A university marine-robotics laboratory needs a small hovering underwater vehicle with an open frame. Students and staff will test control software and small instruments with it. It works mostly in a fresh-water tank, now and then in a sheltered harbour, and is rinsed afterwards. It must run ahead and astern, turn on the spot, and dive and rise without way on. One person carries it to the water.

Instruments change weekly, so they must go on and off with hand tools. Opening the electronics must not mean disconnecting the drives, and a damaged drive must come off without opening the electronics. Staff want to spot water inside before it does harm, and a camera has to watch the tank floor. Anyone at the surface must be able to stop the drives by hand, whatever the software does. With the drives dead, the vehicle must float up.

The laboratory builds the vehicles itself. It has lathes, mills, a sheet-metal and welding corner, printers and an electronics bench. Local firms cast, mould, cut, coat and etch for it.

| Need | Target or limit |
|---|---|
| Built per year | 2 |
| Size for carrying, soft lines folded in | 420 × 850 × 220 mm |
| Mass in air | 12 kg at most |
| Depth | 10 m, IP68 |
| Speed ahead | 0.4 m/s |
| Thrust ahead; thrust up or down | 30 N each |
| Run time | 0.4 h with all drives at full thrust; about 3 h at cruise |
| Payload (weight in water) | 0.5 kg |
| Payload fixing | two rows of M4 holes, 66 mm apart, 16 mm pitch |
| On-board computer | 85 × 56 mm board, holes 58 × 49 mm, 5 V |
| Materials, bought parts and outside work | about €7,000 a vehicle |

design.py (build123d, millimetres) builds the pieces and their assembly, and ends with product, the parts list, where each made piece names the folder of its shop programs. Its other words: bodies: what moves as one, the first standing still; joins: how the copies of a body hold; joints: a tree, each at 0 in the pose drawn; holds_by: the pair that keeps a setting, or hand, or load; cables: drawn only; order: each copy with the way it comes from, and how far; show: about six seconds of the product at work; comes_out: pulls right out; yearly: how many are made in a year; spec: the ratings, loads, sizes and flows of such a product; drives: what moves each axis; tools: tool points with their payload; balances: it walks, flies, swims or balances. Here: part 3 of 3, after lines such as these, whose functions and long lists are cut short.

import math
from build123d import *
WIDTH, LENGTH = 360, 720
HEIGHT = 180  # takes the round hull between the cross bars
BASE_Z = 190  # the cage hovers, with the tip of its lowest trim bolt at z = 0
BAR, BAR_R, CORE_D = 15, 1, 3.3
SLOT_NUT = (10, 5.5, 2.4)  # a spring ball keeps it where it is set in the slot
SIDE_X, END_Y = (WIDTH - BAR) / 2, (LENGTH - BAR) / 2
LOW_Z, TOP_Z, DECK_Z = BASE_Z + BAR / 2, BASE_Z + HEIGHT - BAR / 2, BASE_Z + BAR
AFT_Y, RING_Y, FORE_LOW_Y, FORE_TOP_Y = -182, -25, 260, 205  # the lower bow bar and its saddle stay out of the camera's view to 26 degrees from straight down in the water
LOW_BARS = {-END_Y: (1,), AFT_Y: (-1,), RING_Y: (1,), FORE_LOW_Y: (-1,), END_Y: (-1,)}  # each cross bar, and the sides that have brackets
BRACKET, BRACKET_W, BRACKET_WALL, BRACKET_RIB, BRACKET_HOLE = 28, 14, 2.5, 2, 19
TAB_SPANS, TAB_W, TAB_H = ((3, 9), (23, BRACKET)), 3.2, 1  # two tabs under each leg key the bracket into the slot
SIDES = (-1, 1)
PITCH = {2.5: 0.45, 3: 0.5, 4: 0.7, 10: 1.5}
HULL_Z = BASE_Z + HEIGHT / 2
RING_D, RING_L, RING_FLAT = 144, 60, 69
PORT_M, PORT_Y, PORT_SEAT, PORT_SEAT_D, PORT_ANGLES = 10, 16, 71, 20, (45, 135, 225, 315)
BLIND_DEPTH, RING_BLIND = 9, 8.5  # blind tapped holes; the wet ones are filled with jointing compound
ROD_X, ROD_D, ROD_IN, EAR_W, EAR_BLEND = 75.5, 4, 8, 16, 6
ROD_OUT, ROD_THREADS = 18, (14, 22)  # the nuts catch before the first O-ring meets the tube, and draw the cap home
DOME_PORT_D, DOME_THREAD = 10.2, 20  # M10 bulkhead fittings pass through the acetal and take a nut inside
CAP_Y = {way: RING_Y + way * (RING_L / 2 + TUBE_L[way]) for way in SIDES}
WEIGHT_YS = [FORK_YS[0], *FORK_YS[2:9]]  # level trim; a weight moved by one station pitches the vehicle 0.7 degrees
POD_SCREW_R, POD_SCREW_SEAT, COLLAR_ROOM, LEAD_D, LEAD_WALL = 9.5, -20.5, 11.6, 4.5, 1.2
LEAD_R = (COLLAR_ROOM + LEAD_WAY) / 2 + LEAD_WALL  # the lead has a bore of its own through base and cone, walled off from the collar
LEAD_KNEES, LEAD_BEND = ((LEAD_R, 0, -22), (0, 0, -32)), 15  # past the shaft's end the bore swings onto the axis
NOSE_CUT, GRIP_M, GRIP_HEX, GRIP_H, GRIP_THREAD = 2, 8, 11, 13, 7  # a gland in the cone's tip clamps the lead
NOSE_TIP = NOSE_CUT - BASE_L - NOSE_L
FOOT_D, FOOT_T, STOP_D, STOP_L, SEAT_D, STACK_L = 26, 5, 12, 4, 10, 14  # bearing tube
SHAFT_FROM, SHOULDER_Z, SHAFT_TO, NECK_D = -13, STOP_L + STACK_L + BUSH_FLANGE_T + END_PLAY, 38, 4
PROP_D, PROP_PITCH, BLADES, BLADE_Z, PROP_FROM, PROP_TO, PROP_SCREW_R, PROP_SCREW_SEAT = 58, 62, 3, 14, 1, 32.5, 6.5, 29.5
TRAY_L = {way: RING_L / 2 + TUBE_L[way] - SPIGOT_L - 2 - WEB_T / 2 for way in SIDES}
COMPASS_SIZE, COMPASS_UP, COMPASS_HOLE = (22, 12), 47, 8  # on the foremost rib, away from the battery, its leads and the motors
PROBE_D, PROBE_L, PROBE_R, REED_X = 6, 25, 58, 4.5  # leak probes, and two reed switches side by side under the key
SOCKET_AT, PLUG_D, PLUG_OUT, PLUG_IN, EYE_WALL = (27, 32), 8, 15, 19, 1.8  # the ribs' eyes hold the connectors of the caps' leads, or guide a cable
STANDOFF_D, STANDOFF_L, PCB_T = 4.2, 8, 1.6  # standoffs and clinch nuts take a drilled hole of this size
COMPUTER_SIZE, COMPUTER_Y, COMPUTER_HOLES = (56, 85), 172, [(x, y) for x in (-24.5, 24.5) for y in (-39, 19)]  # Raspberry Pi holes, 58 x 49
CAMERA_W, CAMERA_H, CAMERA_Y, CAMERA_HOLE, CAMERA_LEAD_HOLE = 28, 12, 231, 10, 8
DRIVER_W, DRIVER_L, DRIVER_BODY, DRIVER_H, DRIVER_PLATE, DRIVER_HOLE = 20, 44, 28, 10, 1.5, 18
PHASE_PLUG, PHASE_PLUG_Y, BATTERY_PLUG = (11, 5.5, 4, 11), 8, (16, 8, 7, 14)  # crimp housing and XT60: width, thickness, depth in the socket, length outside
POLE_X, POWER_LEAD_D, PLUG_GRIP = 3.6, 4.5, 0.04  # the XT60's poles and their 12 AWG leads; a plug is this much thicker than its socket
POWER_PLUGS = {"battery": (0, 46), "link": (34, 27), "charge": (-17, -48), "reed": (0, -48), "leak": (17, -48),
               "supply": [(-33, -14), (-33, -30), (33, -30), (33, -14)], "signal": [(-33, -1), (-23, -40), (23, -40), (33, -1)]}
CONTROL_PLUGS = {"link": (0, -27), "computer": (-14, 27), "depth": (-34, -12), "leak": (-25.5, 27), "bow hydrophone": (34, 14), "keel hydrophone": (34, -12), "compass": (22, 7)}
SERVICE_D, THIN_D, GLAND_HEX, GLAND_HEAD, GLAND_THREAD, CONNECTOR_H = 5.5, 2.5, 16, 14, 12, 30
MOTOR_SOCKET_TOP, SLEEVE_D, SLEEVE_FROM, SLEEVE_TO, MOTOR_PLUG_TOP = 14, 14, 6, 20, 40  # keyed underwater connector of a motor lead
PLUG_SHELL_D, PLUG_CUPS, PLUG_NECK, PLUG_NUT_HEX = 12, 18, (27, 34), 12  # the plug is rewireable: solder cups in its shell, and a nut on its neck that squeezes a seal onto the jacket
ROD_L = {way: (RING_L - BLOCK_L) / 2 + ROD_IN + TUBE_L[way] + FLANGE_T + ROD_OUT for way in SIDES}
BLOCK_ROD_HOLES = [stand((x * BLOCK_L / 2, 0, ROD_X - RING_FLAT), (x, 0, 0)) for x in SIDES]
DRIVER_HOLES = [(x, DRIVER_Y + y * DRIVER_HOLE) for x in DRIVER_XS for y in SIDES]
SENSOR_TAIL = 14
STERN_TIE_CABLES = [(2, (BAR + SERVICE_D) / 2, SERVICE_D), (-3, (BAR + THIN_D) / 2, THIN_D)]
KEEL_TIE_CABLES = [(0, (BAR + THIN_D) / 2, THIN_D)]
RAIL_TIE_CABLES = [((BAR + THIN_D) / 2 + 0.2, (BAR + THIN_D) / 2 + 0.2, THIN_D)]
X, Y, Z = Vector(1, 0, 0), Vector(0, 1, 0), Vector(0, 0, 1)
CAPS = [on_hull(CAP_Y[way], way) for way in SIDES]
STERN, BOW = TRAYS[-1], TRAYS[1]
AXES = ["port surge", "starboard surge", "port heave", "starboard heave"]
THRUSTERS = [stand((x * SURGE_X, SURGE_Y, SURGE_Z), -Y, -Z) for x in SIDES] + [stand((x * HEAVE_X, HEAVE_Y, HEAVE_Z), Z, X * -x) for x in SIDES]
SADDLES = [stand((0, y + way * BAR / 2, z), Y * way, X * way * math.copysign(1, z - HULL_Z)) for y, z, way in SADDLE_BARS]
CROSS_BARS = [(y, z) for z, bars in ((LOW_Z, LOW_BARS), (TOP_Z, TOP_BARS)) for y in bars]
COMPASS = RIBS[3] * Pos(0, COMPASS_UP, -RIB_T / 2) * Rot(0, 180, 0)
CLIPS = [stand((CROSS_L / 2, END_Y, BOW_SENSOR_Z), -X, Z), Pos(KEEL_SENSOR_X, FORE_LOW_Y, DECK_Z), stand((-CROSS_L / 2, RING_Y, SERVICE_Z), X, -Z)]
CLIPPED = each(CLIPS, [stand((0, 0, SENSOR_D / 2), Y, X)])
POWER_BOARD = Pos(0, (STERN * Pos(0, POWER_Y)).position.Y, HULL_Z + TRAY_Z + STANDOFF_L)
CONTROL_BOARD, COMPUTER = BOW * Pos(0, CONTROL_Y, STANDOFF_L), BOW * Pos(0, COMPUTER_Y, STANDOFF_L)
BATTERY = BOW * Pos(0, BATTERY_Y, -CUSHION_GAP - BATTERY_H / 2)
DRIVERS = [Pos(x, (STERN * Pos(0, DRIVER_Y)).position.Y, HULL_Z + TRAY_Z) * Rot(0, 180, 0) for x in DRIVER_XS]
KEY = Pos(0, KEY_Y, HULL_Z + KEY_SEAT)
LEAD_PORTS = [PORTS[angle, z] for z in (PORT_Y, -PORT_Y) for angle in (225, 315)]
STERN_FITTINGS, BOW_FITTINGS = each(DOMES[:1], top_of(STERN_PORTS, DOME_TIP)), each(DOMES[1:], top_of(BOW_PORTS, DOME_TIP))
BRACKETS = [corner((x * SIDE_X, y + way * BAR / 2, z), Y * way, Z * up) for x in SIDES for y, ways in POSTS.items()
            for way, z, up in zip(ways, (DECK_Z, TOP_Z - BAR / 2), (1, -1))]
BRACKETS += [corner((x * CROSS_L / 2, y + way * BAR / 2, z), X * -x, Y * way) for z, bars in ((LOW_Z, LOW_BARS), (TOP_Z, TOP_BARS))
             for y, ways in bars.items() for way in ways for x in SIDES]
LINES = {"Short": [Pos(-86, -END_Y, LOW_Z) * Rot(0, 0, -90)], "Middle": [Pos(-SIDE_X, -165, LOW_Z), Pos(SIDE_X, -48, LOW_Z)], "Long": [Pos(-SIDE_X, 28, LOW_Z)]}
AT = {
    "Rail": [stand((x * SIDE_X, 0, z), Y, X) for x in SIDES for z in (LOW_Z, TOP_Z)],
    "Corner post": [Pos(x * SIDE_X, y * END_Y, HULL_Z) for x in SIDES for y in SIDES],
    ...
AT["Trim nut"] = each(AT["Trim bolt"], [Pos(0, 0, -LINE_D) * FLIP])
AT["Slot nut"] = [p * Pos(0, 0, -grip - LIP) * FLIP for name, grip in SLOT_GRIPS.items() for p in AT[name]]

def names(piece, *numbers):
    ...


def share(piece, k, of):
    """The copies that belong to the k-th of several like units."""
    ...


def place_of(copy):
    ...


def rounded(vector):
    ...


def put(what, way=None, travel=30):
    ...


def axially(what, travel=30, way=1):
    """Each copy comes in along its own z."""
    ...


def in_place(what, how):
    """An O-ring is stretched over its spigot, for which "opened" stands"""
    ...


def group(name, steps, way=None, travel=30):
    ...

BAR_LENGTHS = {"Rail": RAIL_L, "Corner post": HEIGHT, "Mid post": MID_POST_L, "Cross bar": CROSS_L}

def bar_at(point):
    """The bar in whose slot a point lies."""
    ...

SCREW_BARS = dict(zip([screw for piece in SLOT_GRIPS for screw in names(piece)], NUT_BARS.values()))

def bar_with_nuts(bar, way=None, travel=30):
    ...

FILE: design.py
def brackets_on(bar):
    """The brackets that tie a post or cross bar to the rails."""
    steps = []
    for k, bracket in enumerate(names("Corner bracket")):
        screws, place = share("Bracket screw", k, len(BRACKETS)), BRACKETS[k]
        if bar in (SCREW_BARS[screw] for screw in screws):
            side = place.z_axis.direction * math.copysign(2 * BAR, place.z_axis.direction.dot(place.position - hull(0, 0, 0)))
            out = (place.x_axis.direction + place.y_axis.direction) * 2 * TAB_H
            steps += [{"put": [bracket], "path": [rounded(out), rounded(side)]}]
            steps += [{"put": [screw], "path": [rounded(place_of(screw).z_axis.direction * BRACKET), rounded(side)]} for screw in screws]
    return steps


def side_frame(k):
    (low, top), posts = share("Rail", k, 2), share("Mid post", k, 2)
    steps = bar_with_nuts(low)
    for post in posts:
        steps += bar_with_nuts(post, Z)
    steps += bar_with_nuts(top, Z)
    for post, way in zip(share("Corner post", k, 2), SIDES):
        steps += bar_with_nuts(post, Y * way)
    return steps + [step for post in posts + share("Corner post", k, 2) for step in brackets_on(post)]


def saddle_on(k):
    """From outside the cage, square onto the tube."""
    inward = SADDLES[k].y_axis.direction
    lined = put(share("Saddle", k, 4)) + put(share("Saddle liner", k, 4), inward)
    return group(f"saddle {k + 1}", lined, -inward, 40) + axially(share("Saddle screw", k, 4), 25)


def propeller_of(k):
    return f"{('Left', 'Right')[k % 2]} propeller-{k // 2 + 1}"


def thruster_steps(k):
    """The stator's lead has no plug yet: its cut end is threaded through the bearing tube's foot, the base, the cone and the slack gland as each goes on."""
    of, out = lambda piece: share(piece, k, 4), THRUSTERS[k].z_axis.direction
    rotor = put(of("Rotor hub")) + put(of("Shaft"), -out, 25) + put(of("Magnet ring"), -out, 45)
    motor = (put(of("Bearing tube")) + axially(of("Bush"), 10) + put(of("Stator"), out, 25) + group(f"rotor {k + 1}", rotor, out, 45)
             + put(of("Collar"), -out, 12) + axially(of("Collar screw"), 8))
    return (put(of("Thruster base")) + group(f"motor {k + 1}", motor, out, 20) + put(of("Nose cone"), -out, 10) + axially(of("Pod screw"), 45) + axially(of("Lead gland"), 10)
            + put([propeller_of(k)], out, 40) + axially(of("Propeller screw"), 12) + put(of("Spinner"), out, 10)
            + group(f"duct {k + 1}", put(of("Duct")) + axially(of("Pad insert"), 6), out, 55) + axially(of("Duct screw"), 10))


def lead_terminated(k):
    """The threaded lead takes the plug's nut and seal, its cores are soldered into the cups, the nut is tightened, and it is plugged in. Undone likewise, it comes back out of the thruster uncut."""
    out = LEAD_PORTS[k].z_axis.direction
    return group(f"{AXES[k]} plug", put(share("Motor plug", k, 4)) + put(share("Plug nut", k, 4), out, 10), out, 12)


CLINCH_NUTS = [names("Clinch nut")[:len(DRIVER_HOLES)], names("Clinch nut")[len(DRIVER_HOLES):]]
CAP_CONNECTORS = [names("Cap connector", 1, 2), names("Cap connector", 3)]


def tray_steps(k):
    way = Y * SIDES[k]
    steps = put(names(("Stern tray", "Bow tray")[k])) + put(share("Board standoff", k, 2) + names("Computer standoff") * k, -Z, 10)
    steps += put(CLINCH_NUTS[k], Z, 10) + in_place(names("Battery grommet") + names("Driver grommet"), "threaded") * (1 - k)  # strip, worked round the slot's edge
    for rib in share("Tray rib", k, 2):
        steps += put([rib], way, TRAY_L[SIDES[k]])
    steps += put(CAP_CONNECTORS[k], way, 25)
    steps += axially(share("Rib screw", k, 2), 12) + axially(share("Leak probe", k, 2) + names("Reed switch") * (1 - k)) + put(share("Desiccant", k, 2), Z, 10)
    if k:
        steps += (put(names("Battery stop"), -Z, 10) + axially(names("Stop screw"), 10) + put(names("Camera"), -Z, 10) + axially(names("Camera screw"), 10)
                  + put(names("Battery cushion"), -Z, 10) + put(names("Battery"), -Z, 45) + put(names("Battery strap"), -Z, 45) + axially(names("Strap screw"), 10)
                  + put(names("Computer"), Z, 10) + axially(names("Computer screw"), 10) + axially(names("Battery plug"), 8) + axially(names("Compass"), 12) + axially(names("Compass screw"), 12))
    else:
        steps += put(names("Speed controller"), -Z, 15) + axially(names("Driver screw"), 10)
    return steps + put(names(("Power board", "Controller board")[k]), Z, 10) + axially(share("Board screw", k, 2), 10)


FITTINGS = [copy for piece in ("Motor socket", "Vent plug", "Depth sensor", "Blank plug", "Relief valve", "Dome plug", "Service connector", "Sensor penetrator") for copy in names(piece)]


def ports_in(low, high):
    """The seals, the fittings and their nuts between two stations of the hull."""
    return [step for some in (names("Port seal"), FITTINGS, names("Port nut")) for step in axially([copy for copy in some if low < place_of(copy).position.Y < high], 20)]


def cap_steps(k):
    way = Y * SIDES[k]
    return (put(share("End ring", k, 2)) + in_place(share("Tube seal", 2 + k, 4), "opened") + put(share("Dome seal", k, 2), way, 10)
            + put(names(("Stern dome", "Bow dome")[k]), way, 10) + axially(share("Dome screw", k, 2), 35) + ports_in(*sorted((CAP_Y[SIDES[k]], SIDES[k] * LENGTH))))


TIE_RODS = names("Stern tie rod") + names("Bow tie rod")


def rods_in(block):
    """The two tie rods of a side block, each with its jam nut."""
    return [(tie, jam) for tie, jam in zip(TIE_RODS, names("Jam nut")) if place_of(tie).position.X * place_of(block).position.X > 0]


def block_steps(block):
    """Each rod is screwed in to its depth and held by its flats while the jam nut is run down onto the block."""
    steps = put([block])
    for tie, jam in rods_in(block):
        steps += group(f"{tie} with nut", put([tie]) + axially([jam], ROD_THREADS[0], -1), place_of(tie).z_axis.direction, ROD_THREADS[0])
    return steps


def core_steps():
    """The centre ring with all that is wired to it."""
    steps = put(names("Centre ring")) + in_place(share("Tube seal", 0, 2), "opened") + ports_in(RING_Y - RING_L, RING_Y + RING_L)
    for k, (end, way) in enumerate((("Stern", -Y), ("Bow", Y))):
        steps += group(f"{end} electronics", tray_steps(k), way, 55) + axially(share("Tray screw", k, 2), 12)
    steps += axially(names("Phase plug"), 8)  # clicked onto the sockets' tails only now, inside the ring
    for k, x in enumerate(SIDES):
        unit = thruster_steps(2 + k) + put(share("Heave mount", k, 2), X * -x, 10) + axially(share("Heave screw", k, 2), 16)
        steps += group(f"block {k + 1}", block_steps(names("Side block")[k]), X * x, 10) + axially(share("Block screw", k, 2), 16)
        steps += group(AXES[2 + k], unit, X * x, 20) + axially(share("Heave mount screw", k, 2), 16)
    return steps


def closing_steps():
    """The hull is closed, and opened, in the finished cage, with the saddles and the float off: each cap's leads are plugged in just before it goes home."""
    steps = []
    for k, (end, way) in enumerate((("Stern", -Y), ("Bow", Y))):
        steps += put(names(f"{end} tube"), way, LENGTH / 2) + group(f"{end} cap", cap_steps(k), way, 140)
    return steps + axially(names("Rod nut"), ROD_OUT + 2)


def assembly_order():
    low_bars, top_bars = names("Cross bar")[:len(LOW_BARS)], names("Cross bar")[len(LOW_BARS):]
    steps = group("port side", side_frame(0))
    for bar in low_bars:
        steps += bar_with_nuts(bar, X)
    steps += group("starboard side", side_frame(1), X) + axially(names("End screw")[:2 * len(low_bars)]) + [step for bar in low_bars for step in brackets_on(bar)]
    steps += put(names("Keel plate"), Z) + axially(names("Keel screw"), 15) + axially(names("Anode"), 15) + axially(names("Anode screw"), 20)
    for k, sensor in enumerate(names("Hydrophone") + names("Service plug")):
        way = CLIPS[k].z_axis.direction
        steps += put([sensor], way, 20) + put(share("Sensor clip", k, 3), way, 20) + axially(share("Clip screw", k, 3), 10)
    for k in range(2):
        unit = thruster_steps(k) + put(share("Surge mount", k, 2), -Z, 10) + axially(share("Surge screw", k, 2), 10)
        steps += group(AXES[k], unit, Y, 15) + axially(share("Mount screw", k, 2), 10)
    steps += group("core", core_steps(), Z, HEIGHT) + axially(names("Ring screw"), 16) + [step for k in range(len(AXES)) for step in lead_terminated(k)]
    for k, bar in enumerate(top_bars, len(low_bars)):
        steps += bar_with_nuts(bar, Z) + axially(share("End screw", k, len(CROSS_BARS))) + brackets_on(bar)
    steps += closing_steps() + [step for k in range(len(SADDLES)) for step in saddle_on(k)]
    steps += put(names("Trim weight"), -Z) + axially(names("Weight screw"), 20) + put(names("Trim float"), Z) + in_place(names("Float tape"), "wound") + put(names("Key holder"), Z)
    steps += in_place([copy for piece in AT if piece.endswith(" tie") for copy in names(piece)], "tied")
    steps += in_place(TRIM_LINES, "tied") + put(names("Trim bolt"), Z, 21) + put(names("Trim nut"), -Z, 21)
    return steps + group("key", put(names("Magnet key")) + put(names("Key magnet"), -Z, 8) + in_place(names("Key seal"), "opened"), Z, 15)


def cable(d, finish, corners, radius=None):
    """Straights through the corners, joined by arcs of that radius, or as wide as there is room for."""
    corners = [Vector(c) for c in corners]
    legs = [b - a for a, b in zip(corners, corners[1:])]
    slopes = [0, *(math.tan(math.radians(a.get_angle(b)) / 2) for a, b in zip(legs, legs[1:])), 0]
    through = [(corners[0], legs[0])]
    for k in range(1, len(legs)):
        room = min(legs[k - 1].length / (slopes[k - 1] + slopes[k]), legs[k].length / (slopes[k] + slopes[k + 1]))
        reach = min(radius or room, room) * slopes[k]
        through += [(corners[k] - legs[k - 1].normalized() * reach, legs[k - 1]), (corners[k] + legs[k].normalized() * reach, legs[k])]
    through = [point for point, after in zip(through, through[1:] + [(corners[-1],)]) if (point[0] - after[0]).length > 1] + [(corners[-1], legs[-1])]
    return {"d": d, "finish": finish, "through": [["frame", rounded(at), rounded(way.normalized())] for at, way in through]}


def on(place, x=0, y=0, z=0):
    return (place * Pos(x, y, z)).position


def hull(x, y, z):
    return Vector(x, y, HULL_Z + z)


def cage(x, y, z):
    return Vector(x, y, BASE_Z + z)


def socket(board, at, rise):
    """Straight up from a socket."""
    return [on(board, *at, PCB_T), on(board, *at, PCB_T + rise)]


def motor_lead(k):
    """From the winding, along its bore and through the gland, to the cups of its plug."""
    pod, port = THRUSTERS[k], LEAD_PORTS[k]
    inside_pod = [on(pod, LEAD_R, 0, STOP_L - 2.5), *(on(pod, *knee) for knee in LEAD_KNEES)]
    low, turn = on(port, z=MOTOR_PLUG_TOP + 10), on(pod, z=NOSE_TIP - GRIP_H - LEAD_BEND)
    outside = [turn, Vector(turn.X, turn.Y, low.Z)] if k < 2 else [turn]
    return cable(LEAD_D, "black rubber", [*inside_pod, *outside, low, on(port, z=PLUG_CUPS)], LEAD_BEND)


def phase_lead(k):
    """The socket's tail, to its plug under the speed controller."""
    port, plug, x = LEAD_PORTS[k], AT["Phase plug"][(0, 3, 1, 2)[k]], SIDES[k % 2]
    way = [on(port, z=-30), hull(x * 27, -80, -37)] if k < 2 else [on(port, z=-36), hull(x * 15, -60, -32)]
    return cable(4, "black rubber", [on(port, z=-GLAND_THREAD), *way, on(plug, z=PHASE_PLUG[3] + 16), on(plug, z=PHASE_PLUG[3])], 14)


def driver_leads(k):
    """Plus, minus and signal of one speed controller, up through the tray to the power board."""
    driver, x, outer = DRIVERS[k], SIDES[k // 2], k in (0, 3)
    (sx, sy), signal, leads = POWER_PLUGS["supply"][k], POWER_PLUGS["signal"][k], []
    for d, finish, across, plug in ((2, "red rubber", 0, (sx, sy + 2.5)), (2, "black rubber", 4, (sx, sy - 2.5)), (1.6, "white rubber", -4 if outer else 8, signal)):
        start = on(driver, x * across, -DRIVER_BODY / 2, 7)
        y, dip = min(on(POWER_BOARD, *plug).Y, -146), -26 if outer else -30
        leads.append(cable(d, finish, [start, start - Y * 7, *[hull(start.X + x * 2, y, dip)] * (not outer), hull(x * 46, y, dip), hull(x * 46, y, 24), *reversed(socket(POWER_BOARD, plug, 23.4))], 8))
    return leads


def battery_lead(side, finish):
    x = side * POLE_X
    plug = socket(POWER_BOARD, (x, POWER_PLUGS["battery"][1]), 32)
    return cable(POWER_LEAD_D, finish, [on(AT["Battery plug"][0], x, 0, -BATTERY_PLUG[2]), Vector(x, -64, BATTERY.position.Z), hull(x, -64, 32.6), *reversed(plug)], 14)


def reed_lead(k, x, finish):
    start = on(AT["Reed switch"][k], z=PROBE_L) + X * x
    plug = socket(POWER_BOARD, (start.X, POWER_PLUGS["reed"][1]), 20)
    return cable(1.4, finish, [start, hull(start.X, -169, PROBE_R), hull(start.X, -169, 30), *reversed(plug)], 6)


def slack(cap, start, z, corners):
    """From a fitting to a loop in the cap, which lets the cap come 90 out of its tube with the lead still plugged in."""
    inside = (cap.inverse() * Location(start)).position
    return [start, on(cap, inside.X, inside.Y, z), *(on(cap, x, y, z) for x, y in corners)]


def cap_lead(cap, start, z, corners, connector):
    plug = on(connector, z=-PLUG_OUT)
    inside = (cap.inverse() * Location(plug)).position
    return [*slack(cap, start, z, [*corners, (inside.X, inside.Y)]), plug]


def through_eyes(connector, x):
    """Forward from a stern connector, through the inner ribs' eyes and the web."""
    across, up = SOCKET_AT
    return [on(connector, z=PLUG_IN), hull(x * across, -68, up), hull(x * (across - 3), RING_Y, up - 2), hull(x * across, 18, up), hull(x * across, 42, up)]

# Supply rails
#   VBAT  14.8 V (12 to 16.8), 40 A: the 10.4 Ah pack, whose protection trips at 60 A, by a 12 AWG pair with an XT60 at each end to the power board
#   VMOT  14.8 V, 22.3 A at full thrust (27.5 A at 12 V) and 30.4 A at peak: behind the main fuse and the relay, through a 10 A fuse and an XT30 to each speed controller
#         (5.4 A at the motor's rated 80 W, 6.7 A at 12 V; the speed controller limits the motor to 7.6 A, or 0.20 N m, and stops a stalled one).
#         The main fuse is a 30 A MAXI blade, which opens by 41 A, in a holder for 50 A.
#         The rail's 1.8 mF are first charged through 4.7 ohm, 3.6 A at most. The relay is held off until the rail is within 1.8 V of the pack, so it closes on 30 A at most, of its rated 35.
#   VLOG  14.8 V, 1 A: on its own fuse ahead of the main one; the magnet key turns it on and the controller holds it on; feeds the 5 V converter
#   VARM  14.8 V, 0.1 A: live only while the magnet key closes the first reed switch; feeds the relay's coil, and frees the precharge.
#         The second reed switch, fed from VLOG, frees the speed controllers' signals
#   5V    2 A: converter, link cable, controller board, computer, camera.  3V3 0.1 A: attitude, compass and depth sensors, hydrophone amplifiers
#   CHARGE 16.8 V, 2 A: from a lithium-ion charger on deck, through a 3 A fuse and a MOSFET that a link in the charger's plug turns on, so that it sees the pack
# Motors: each stator's three-core lead is potted into the winding, clamped in the nose cone's gland, and only then given its rewireable plug for the socket on the centre ring;
#   the socket's tail plugs into its own sensorless 20 A speed controller, whose signal lead comes from the controller board
#   by way of the link cable and the power board. There are no brakes or encoders.
# Sensors: compass, depth sensor, bow leak probe and both hydrophones to the controller board; stern leak probe and both reed switches to the power board; camera to the computer.
# Stop: pulling the magnet key opens both reed switches, whatever the program does. The first drops VARM, which opens the relay; the second, on its own, gates off the four speed controllers' signals.
#   The controller reads both switches, and does not arm again once they have disagreed for a second, until they are checked.
#   The computer runs on, and is shut down before the controller lets go of VLOG. The program can drop the relay too, on a leak or low voltage.
#   The controller reads whether VMOT is up: it does not arm if the rail stays up with the relay off (a welded contact), and gives up if it is not up 0.1 s into the precharge (a short).
# Service cable: from the capped plug on the cage to the stern connector; inside, its charging cores go to the power board and its Ethernet pairs to the computer.
#   The pack is charged with the vent plug out; with it in, the relief valve lets gas out. Every lead from a dome unplugs at the tray's end.
# Every lead or tail that passes a port, penetrator or gland goes through with a cut end or loose crimp contacts, and takes its plug or housing afterwards.
STERN_MAIN, STERN_THIN, BOW_THIN, DEPTH = STERN_FITTINGS[0], STERN_FITTINGS[1], BOW_FITTINGS[0], AT["Depth sensor"][0]
RAIL_RUN = (-SIDE_X + RAIL_TIE_CABLES[0][0], BAR / 2 + RAIL_TIE_CABLES[0][1])
KEEL_RUN = (FORE_LOW_Y - KEEL_TIE_CABLES[0][1], BAR / 2)
THICK_RUN, THIN_RUN = [(-END_Y - x, BAR / 2 + up) for x, up, d in STERN_TIE_CABLES]
KEEL_PLUG, ETHERNET_PLUG, BOW_PLUG = AT["Cap connector"]
WIDE_LOOP = [(22, -38), (-22, -38), (-44, 0), (-22, 38)]
COMPUTER_FRONT = COMPUTER_SIZE[1] / 2 + 1.5
LINK_RISE = 22  # the link cable runs over the trays' flanges and under the ribs' eyes
CABLES = [
    *[lead(k) for lead in (motor_lead, phase_lead) for k in range(4)],
    *[lead for k in range(4) for lead in driver_leads(k)],
    battery_lead(1, "red rubber"), battery_lead(-1, "black rubber"),
    cable(4, "grey rubber", [*socket(POWER_BOARD, POWER_PLUGS["link"], LINK_RISE), *reversed(socket(CONTROL_BOARD, CONTROL_PLUGS["link"], LINK_RISE))], 14),
    cable(3, "yellow rubber", [*socket(CONTROL_BOARD, CONTROL_PLUGS["computer"], 26), on(COMPUTER, -24.5, -30, PCB_T + 26), on(COMPUTER, -24.5, -30, PCB_T + 8.5)], 10),
    cable(2.5, "black rubber", [on(BOW, 0, CAMERA_Y), on(COMPUTER, 0, CAMERA_Y - COMPUTER_Y, 9), on(COMPUTER, 0, COMPUTER_FRONT, 9)], 9),
    cable(2, "blue rubber", [on(DEPTH, z=-GLAND_THREAD), on(DEPTH, z=-22), hull(-37, 30, 25), *reversed(socket(CONTROL_BOARD, CONTROL_PLUGS["depth"], 27))], 8),
    cable(2, "grey rubber", [on(COMPASS, 0, -COMPASS_SIZE[1] / 2, 3), on(COMPASS, 0, -20, 3), *reversed(socket(CONTROL_BOARD, CONTROL_PLUGS["compass"], 26.4))], 10),
    *[reed_lead(k, x, finish) for k in range(2) for x, finish in ((-1, "white rubber"), (1, "black rubber"))],
    cable(1.6, "blue rubber", [on(AT["Leak probe"][0], z=PROBE_L), hull(0, -168, -PROBE_R), hull(0, -168, -34), hull(0, -212, -34), hull(17, -212, 20), *reversed(socket(POWER_BOARD, POWER_PLUGS["leak"], 19.4))], 8),
    cable(1.6, "blue rubber", [on(AT["Leak probe"][1], z=PROBE_L), hull(0, 60, -PROBE_R), hull(-30, 68, -54), hull(-48, 72, -38), hull(-59, 97, -16), hull(-59, 97, 14), *reversed(socket(CONTROL_BOARD, CONTROL_PLUGS["leak"], 18))], 8),
    cable(THIN_D, "black rubber", [on(CLIPPED[0], z=-SENSOR_TAIL), on(CLIPPED[0], z=-SENSOR_TAIL - 10), cage(50, 322, 116), on(BOW_THIN, z=42) + X * 20, on(BOW_THIN, z=36),
                                   *cap_lead(CAPS[1], on(BOW_THIN, z=-DOME_THREAD), 20, [(-x, y) for x, y in WIDE_LOOP], BOW_PLUG)[1:]], 12),
    cable(THIN_D, "black rubber", [on(BOW_PLUG, z=PLUG_IN), on(BOW_PLUG, z=PLUG_IN + 15), *reversed(socket(CONTROL_BOARD, CONTROL_PLUGS["bow hydrophone"], 25.4))], 12),
    cable(THIN_D, "black rubber", [on(CLIPPED[1], z=-SENSOR_TAIL), on(CLIPPED[1], z=-SENSOR_TAIL - 22), cage(-52, 224, 10), cage(-52, *KEEL_RUN), cage(-124, *KEEL_RUN),
                                   cage(-130, 217, 14), cage(-146, 200, 8), cage(RAIL_RUN[0], 187, RAIL_RUN[1]), cage(RAIL_RUN[0], -112, RAIL_RUN[1]),
                                   cage(-70, -150, 17), cage(-70, -195, 17), cage(-42, -218, 17), cage(-52, -282, 14), cage(-60, -325, 26), cage(-60, *THIN_RUN), cage(-30, *THIN_RUN), cage(-24, -340, 45), on(STERN_THIN, z=44),
                                   *cap_lead(CAPS[0], on(STERN_THIN, z=-DOME_THREAD), 20, WIDE_LOOP, KEEL_PLUG)[1:]], 14),
    cable(THIN_D, "black rubber", [*through_eyes(KEEL_PLUG, 1), *reversed(socket(CONTROL_BOARD, CONTROL_PLUGS["keel hydrophone"], 31))], 12),
    cable(SERVICE_D, "black rubber", [on(CLIPPED[2], z=-SENSOR_TAIL), on(CLIPPED[2], z=-SENSOR_TAIL - 25), cage(-135, -105, 24), cage(-78, -125, 21), cage(-80, -205, 19), cage(-74, -262, 16), cage(-12, -320, 38),
                                      cage(-14, *THICK_RUN), cage(-76, *THICK_RUN), cage(-62, -352, 55), on(STERN_MAIN, z=64), on(STERN_MAIN, z=CONNECTOR_H)]),
    cable(2, "red rubber", [*slack(CAPS[0], on(STERN_MAIN, -1.5, 0, -DOME_THREAD), 2, [(18, -32), (36, -8), (20, 18), (-17, 24)]), *reversed(socket(POWER_BOARD, POWER_PLUGS["charge"], 23.4))], 10),
    cable(3, "blue rubber", cap_lead(CAPS[0], on(STERN_MAIN, 1.2, 0, -DOME_THREAD), 11, [(30, -22), (34, 8), (10, 30)], ETHERNET_PLUG), 12),
    cable(3, "blue rubber", [*through_eyes(ETHERNET_PLUG, -1), hull(-14, 100, 40), hull(17.8, 222, 34), hull(17.8, 222, 8), on(COMPUTER, 17.8, COMPUTER_FRONT, 9)], 12),
]

TRIM_LINES = [copy for name in LINES for copy in names(f"{name} trim line")]
TURNING = ("Shaft", "Collar", "Collar screw", "Rotor hub", "Magnet ring", "Propeller screw", "Spinner")
TURNS = 720


def pairs(first, second, join):
    """Each copy of the first piece with its share of the second."""
    return [[a, b, join] for k, a in enumerate(names(first)) for b in share(second, k, len(AT[first]))]


def made(material, finish, **more):
    return {"material": material, "finish": finish, **more}


def thread(male, d, start, end):
    return {"male": male, "d": d, "pitch": PITCH[d], "from": list(start), "to": list(end)}


def fitting(name, material, finish, grams, length=GLAND_THREAD):
    return {"bought": name, "material": material, "finish": finish, "grams": grams, "threads": [thread(True, PORT_M, (0, 0, 0), (0, 0, -length))]}


def unit(name, material, finish, grams, **more):
    return {"bought": name, "material": material, "finish": finish, "grams": grams, **more}


PROFILE, ALLOY, SHEET, STAINLESS = "aluminium 6063-T6", "aluminium 6061-T6", "aluminium 5052-H32", "stainless steel 316"
MOTOR = "frameless outer-rotor brushless motor 2214, 14.8 V 80 W, 358 rpm/V, epoxy-coated to run flooded"
SCREWS = {"ISO4762 M3x6": ("Bracket screw", "Board screw", "Camera screw", "Stop screw", "Clip screw"), "ISO4762 M3x8": ("Mount screw", "Surge screw", "Tray screw"),
          "ISO4762 M3x10": ("Saddle screw", "Keel screw"), "ISO4762 M3x12": ("Dome screw",), "ISO4762 M3x20": ("Pod screw",), "ISO4762 M4x12": ("Ring screw", "Block screw", "Heave mount screw", "Anode screw"),
          "ISO4762 M4x16": ("Weight screw",), "ISO7380 M4x25": ("End screw",), "ISO7380 M3x8": ("Heave screw", "Strap screw"), "TAPPING 2.2x6.5": ("Compass screw",),
          "ISO4762 M2.5x6": ("Computer screw",), "ISO4762 M2.5x8": ("Propeller screw",), "ISO7380 M3x6": ("Driver screw",), "ISO4026 M3x3": ("Collar screw",),
          "TAPPING 2.2x9.5": ("Duct screw",), "TAPPING 2.9x9.5": ("Rib screw",), "ISO10511 M4": ("Rod nut",), "ISO4035 M4": ("Jam nut",), "ISO4017 M8x20": ("Trim bolt",), "ISO4035 M8": ("Trim nut",),
          "STANDOFF M3x8": ("Board standoff",), "STANDOFF M2.5x8": ("Computer standoff",), "CLINCH M3": ("Clinch nut",), "ISO4035 M10": ("Port nut",)}
MADE = {
    **{bar: made(PROFILE, "#7d8680 anodised aluminium") for bar in BAR_LENGTHS},
    "Saddle": made("PVC", "#6c746f plastic"),
    "Saddle liner": made("foam", "black rubber"),  # closed-cell EPDM sponge
    "Keel plate": made(SHEET, "aluminium"),
    "Trim weight": made(STAINLESS, "stainless steel"),
    "Centre ring": made(ALLOY, "aluminium"),
    "Stern tube": made("acrylic", "clear"),
    "Bow tube": made("acrylic", "clear"),
    "End ring": made(ALLOY, "aluminium"),
    "Stern dome": made("acetal (POM)", "white plastic"),
    "Bow dome": made("acetal (POM)", "white plastic"),
    "Side block": made(ALLOY, "#3c4240 anodised aluminium", threads=[thread(False, ROD_D, p.position, on(p, z=-BLIND_DEPTH)) for p in BLOCK_ROD_HOLES]),
    **{name: made(STAINLESS, "stainless steel", threads=[thread(True, ROD_D, (0, 0, z), (0, 0, z + length)) for z, length in zip((0, ROD_L[way] - ROD_THREADS[1]), ROD_THREADS)])
       for name, way in (("Stern tie rod", -1), ("Bow tie rod", 1))},
    **{name: made("PA12", "black plastic") for name in ("Duct", "Thruster base", "Nose cone", "Left propeller", "Right propeller", "Sensor clip")},
    "Bearing tube": made(ALLOY, "#1e2220 anodised aluminium"),
    "Bush": made("acetal (POM)", "white plastic"),
    "Rotor hub": made(ALLOY, "#1e2220 anodised aluminium"),
    "Shaft": made(STAINLESS, "stainless steel", threads=[thread(True, NECK_D, (0, 0, SHAFT_TO), (0, 0, PROP_TO - 2))]),
    "Collar": made(STAINLESS, "stainless steel"),
    "Spinner": made(ALLOY, "#c9a63c anodised aluminium", threads=[thread(False, NECK_D, (0, 0, 0), (0, 0, BLIND_DEPTH - 2))]),
    "Surge mount": made(SHEET, "#1e2220 anodised aluminium"),
    "Stern tray": made(SHEET, "aluminium"),
    "Bow tray": made(SHEET, "aluminium"),
    "Tray rib": made("PA12", "white plastic"),
    "Battery strap": made("PA12", "white plastic"),
    "Battery cushion": made("foam", "black rubber"),  # closed-cell EPDM sponge
    "Power board": made("FR4", "green"),
    "Controller board": made("FR4", "green"),
    "Trim float": made("foam", "#4cc234 plastic"),  # rigid buoyancy foam, which does not give as the sponge does
    "Key holder": made("PA12", "#4cc234 plastic"),
    "Magnet key": made("PVC", "#d8d2b4 plastic"),
    "Heave mount": made(SHEET, "#1e2220 anodised aluminium"),
}
BOUGHT = {
    **{piece: {"bought": size, "material": STAINLESS, "finish": "stainless steel"} for size, pieces in SCREWS.items() for piece in pieces},
    **{piece: {"bought": f"ORING {size}", "material": "rubber NBR"} for piece, size in (("Tube seal", "123x3.5"), ("Dome seal", "123x2.5"), ("Port seal", "11.5x1.5"), ("Key seal", "9.5x1.5"))},  # fitted with silicone grease
    "Pad insert": {"bought": "INSERT M3x4"},
    "Key magnet": {"bought": "MAGNET 8x5"},
    "Corner bracket": unit("die-cast corner bracket 28 x 28 with slot tabs, for 15 x 15 T-slot profile", "aluminium A380", "#7d8680 paint", 8),
    "Slot nut": unit("spring-ball T-slot nut M3 for 15 x 15 profile", STAINLESS, "stainless steel", 0.9, threads=[thread(False, 3, (0, 0, 0), (0, 0, SLOT_NUT[2]))]),
    "Anode": unit("sacrificial zinc disc anode 18 x 6", "zinc", "zinc", 10),
    "Motor socket": unit("keyed underwater bulkhead socket M10, 3 poles 10 A, with a tail that ends in loose crimp contacts", ALLOY, "#2a2e2c anodised aluminium", 9,
                         threads=[thread(True, PORT_M, (0, 0, 0), (0, 0, -GLAND_THREAD)), thread(True, PORT_M, (0, 0, SLEEVE_FROM - 1), (0, 0, MOTOR_SOCKET_TOP))]),
    "Motor plug": unit("rewireable keyed underwater cable plug, 3 poles 10 A, with solder cups and locking sleeve", "acetal (POM)", "black plastic", 5,
                       threads=[thread(False, PORT_M, (0, 0, SLEEVE_FROM), (0, 0, MOTOR_SOCKET_TOP)), thread(True, PORT_M, (0, 0, PLUG_NECK[1]), (0, 0, PLUG_NECK[0]))]),
    "Plug nut": unit("gland nut M10 with compression seal for 4 to 5 mm cable, IP68", "acetal (POM)", "black plastic", 1, threads=[thread(False, PORT_M, (0, 0, PLUG_NECK[0] + 1), (0, 0, PLUG_NECK[1]))]),
    "Lead gland": unit("cable gland M8 for 3 to 5 mm cable", "brass C360", "nickel", 5),
    "Phase plug": unit("keyed plug housing for crimp contacts, 3 poles at 3 mm, 12 A", "PA6", "yellow plastic", 2),
    "Battery plug": unit("XT60 plug, 2 poles 60 A", "PA6", "yellow plastic", 4),
    "Relief valve": fitting("spring-loaded pressure relief valve M10 for battery enclosures, opens outward at 0.3 bar", ALLOY, "#2a2e2c anodised aluminium", 10),
    "Compass": unit("three-axis compass module 22 x 12, 3.3 V I2C", "FR4", "#1f6b3a plastic", 2),
    "Sensor penetrator": fitting("compression cable penetrator M10 x 20 for 2.5 mm cable", ALLOY, "aluminium", 10, DOME_THREAD),
    "Service connector": fitting("underwater bulkhead connector M10 x 20, 8 poles 5 A, with its moulded plug", STAINLESS, "black rubber", 30, DOME_THREAD),
    "Vent plug": fitting("enclosure vent plug M10", ALLOY, "#2a2e2c anodised aluminium", 9),
    "Depth sensor": fitting("depth sensor M10, 3 bar, 3.3 V I2C", ALLOY, "#2a2e2c anodised aluminium", 8),
    "Blank plug": fitting("blanking plug M10", ALLOY, "aluminium", 7),
    "Dome plug": fitting("blanking plug M10 x 20", ALLOY, "aluminium", 9, DOME_THREAD),
    "Cap connector": unit("miniature latching in-line connector, 4 poles 2 A, with crimp contacts, socket with its plug", "PA6", "black plastic", 3),
    **{piece: unit("grommet strip for 2 mm sheet", "rubber EPDM", "black rubber", 1) for piece in ("Battery grommet", "Driver grommet")},
    "Stator": unit(MOTOR, "electrical steel M270-35A", "copper", 32),
    "Magnet ring": unit(MOTOR, "stainless steel 430", "stainless steel", 29),
    "Speed controller": unit("sensorless brushless speed controller 7 to 26 V 20 A, reversible, with current limit, stall cut-off and a keyed 3-pole motor socket", "FR4", "#1c5fb0 plastic", 18),
    "Battery": unit("lithium-ion battery pack 4S4P 14.8 V 10.4 Ah 40 A with protection board, balancer, thermistor and XT60 socket", "PVC", "#1668b8 plastic", 800),
    "Battery stop": unit("rubber buffer 8 x 15 with M3 insert", "rubber NR", "black rubber", 2, threads=[thread(False, 3, (0, 0, 0), (0, 0, 6))]),
    "Computer": unit("single-board computer 85 x 56, 5 V 4 W", "FR4", "#1f6b3a plastic", 50),
    "Camera": unit("USB camera module 5 V 1 W with M12 lens", "ABS", "black plastic", 22, threads=[thread(False, 3, (x * CAMERA_HOLE, 0, 0), (x * CAMERA_HOLE, 0, -6)) for x in SIDES]),
    "Reed switch": unit("reed switch sensor 6 x 25, normally open, 10 to 15 AT, 0.5 A", "ABS", "black plastic", 2),
    "Leak probe": unit("leak probe 6 x 25, 3.3 V", "ABS", "#1c5fb0 plastic", 1),
    "Desiccant": unit("silica gel sachet 4 g", "fabric", "white fabric", 4),
    "Hydrophone": unit("piezo hydrophone 14 x 46, polyurethane moulded", "rubber", "black rubber", 12),
    "Service plug": unit("underwater in-line connector, 8 poles 5 A, with dummy plug", "rubber CR", "black rubber", 14),
    "Float tape": unit("nylon hook-and-loop tape 50 wide, back to back", "PA6", "#2fa83c plastic", 28, flexible=True),
    **{piece: unit("cable tie 3 wide", "PA6", "black plastic", 1, flexible=True) for piece in AT if piece.endswith(" tie")},
    **{f"{name} trim line": unit("nylon line 0.6", "PA6", "#3d6f66 plastic", 0.1, flexible=True) for name in LINES},
}

product = {
    "name": "Open-frame underwater research vehicle",
    "yearly": 2,
    "pieces": {**{name: {"folder": name.lower().replace(" ", "_"), **piece} for name, piece in MADE.items()}, **BOUGHT},
    "bodies": {"frame": names("Centre ring"),
               **{f"{axis} rotor": [propeller_of(k), *(copy for piece in TURNING for copy in share(piece, k, 4))] for k, axis in enumerate(AXES)},
               "key": ["Magnet key-1", "Key magnet-1", "Key seal-1"]},
    "joins": [*pairs("Bearing tube", "Bush", "press"), *pairs("Bearing tube", "Stator", "glue"), *pairs("Rotor hub", "Shaft", "press"), *pairs("Rotor hub", "Magnet ring", "glue"),
              *pairs("Shaft", "Spinner", "glue"), *pairs("Collar", "Collar screw", "glue"), *pairs("Rotor hub", "Propeller screw", "glue"),  # thread locker, which a tool undoes
              *pairs("Bearing tube", "Pod screw", "glue"),  # thread locker too, as on the screws of the cage and of the thrusters' mounts
              *[[block, tie, "glue"] for block in names("Side block") for tie, _ in rods_in(block)],  # thread locker, which also keeps the water out of the thread
              *pairs("Duct", "Pad insert", "press"),  # knurled and set in hot
              *pairs("Nose cone", "Lead gland", "glue"), *pairs("Saddle", "Saddle liner", "glue"), *pairs("Magnet key", "Key magnet", "glue"),
              *[[tray, post, "press"] for k, tray in enumerate(("Stern tray-1", "Bow tray-1")) for post in share("Board standoff", k, 2) + names("Computer standoff") * k + CLINCH_NUTS[k]],  # self-clinching
              *[[rib, connector, "glue"] for rib, some in zip(names("Tray rib", 2, 4), CAP_CONNECTORS) for connector in some],  # the socket only
              *[["Tray rib-2", reed, "glue"] for reed in names("Reed switch")], ["Tray rib-2", "Leak probe-1", "glue"], ["Tray rib-3", "Leak probe-2", "glue"],
              ["Stern tray-1", "Desiccant-1", "glue"], ["Bow tray-1", "Desiccant-2", "glue"], ["Bow tray-1", "Battery cushion-1", "glue"],  # peel-off adhesive
              ["Bow tube-1", "Float tape-1", "tie"], ["Trim float-1", "Float tape-1", "glue"], ["Stern tube-1", "Key holder-1", "glue"],  # the float stays on its tape; silicone under the holder
              *pairs("Speed controller", "Phase plug", "press"), *pairs("Battery", "Battery plug", "press"),  # a friction fit, pulled by hand
              *[[clip, sensor, "clamp"] for clip, sensor in zip(names("Sensor clip"), names("Hydrophone") + names("Service plug"))],
              *[[tied, bar_at(place_of(tied).position), "tie"] for tied in names("Stern tie") + names("Keel tie") + names("Rail tie")],
              *[[line, bar_at(place_of(line).position), "linked"] for line in TRIM_LINES],  # knotted round the bar, and clamped under the bolt's head
              ["Port duct tie-1", "Duct-1", "tie"], ["Starboard duct tie-1", "Duct-2", "tie"]],
    "joints": [*[{"name": axis, "type": "hinge", "on": "frame", "moves": f"{axis} rotor", "at": rounded(on(pod, z=BLADE_Z)), "axis": rounded(pod.z_axis.direction)} for axis, pod in zip(AXES, THRUSTERS)],
               {"name": "stop key", "type": "slide", "on": "frame", "moves": "key", "at": rounded(KEY.position), "axis": [0, 0, 1], "range": [0, 25], "comes_out": True, "holds_by": ["Key seal-1", "Key holder-1"]}],
    # Direct drive: 0.0267 N m/A, so 0.15 N m at 5.6 A and 0.20 N m at the limit of 7.6 A; at 3,500 rpm the propeller asks 0.11 N m and gives 15 N
    "drives": [{"joint": axis, "by": [f"Stator-{k + 1}", f"Magnet ring-{k + 1}"], "rated": 0.15, "peak": 0.2, "speed": 3500 * 6} for k, axis in enumerate(AXES)],
    # The payload is bolted to the keel plate's M4 holes, 66 across at a pitch of 16, in place of trim weights; its weight is in water
    "tools": [{"on": "Keel plate-1", "at": [0, RING_Y + WEIGHT_YS[len(WEIGHT_YS) // 2], DECK_Z], "payload_kg": 0.5}],
    "balances": True,
    "cables": CABLES,
    "order": assembly_order(),
    "show": [{"light": True, "move": {"port heave": TURNS, "starboard heave": -TURNS}, "seconds": 1.5, "steady": True},
             {"move": {"port surge": TURNS, "starboard surge": -TURNS, "port heave": 1.5 * TURNS, "starboard heave": -1.5 * TURNS}, "seconds": 1.5, "steady": True},
             {"move": {"port surge": 2 * TURNS, "starboard surge": 0, "port heave": 2 * TURNS, "starboard heave": -2 * TURNS}, "seconds": 1.5, "steady": True},
             {"move": {"port surge": 2.5 * TURNS, "starboard surge": -0.5 * TURNS, "port heave": TURNS, "starboard heave": -TURNS}, "seconds": 1.5, "steady": True}],
    # The mass is an estimate: a little under the fresh water that the vehicle displaces
    "spec": {"grams": 10400, "volts": 14.8, "watts": 330, "ip": 68, "run_hours": 0.4,  # all four thrusters at full thrust; about 3 hours at cruise
             "loads": [{"on": f"Thruster base-{k + 1}", "newtons": 15, "way": rounded(-pod.z_axis.direction), "at": rounded(pod.position)} for k, pod in enumerate(THRUSTERS)]},
}
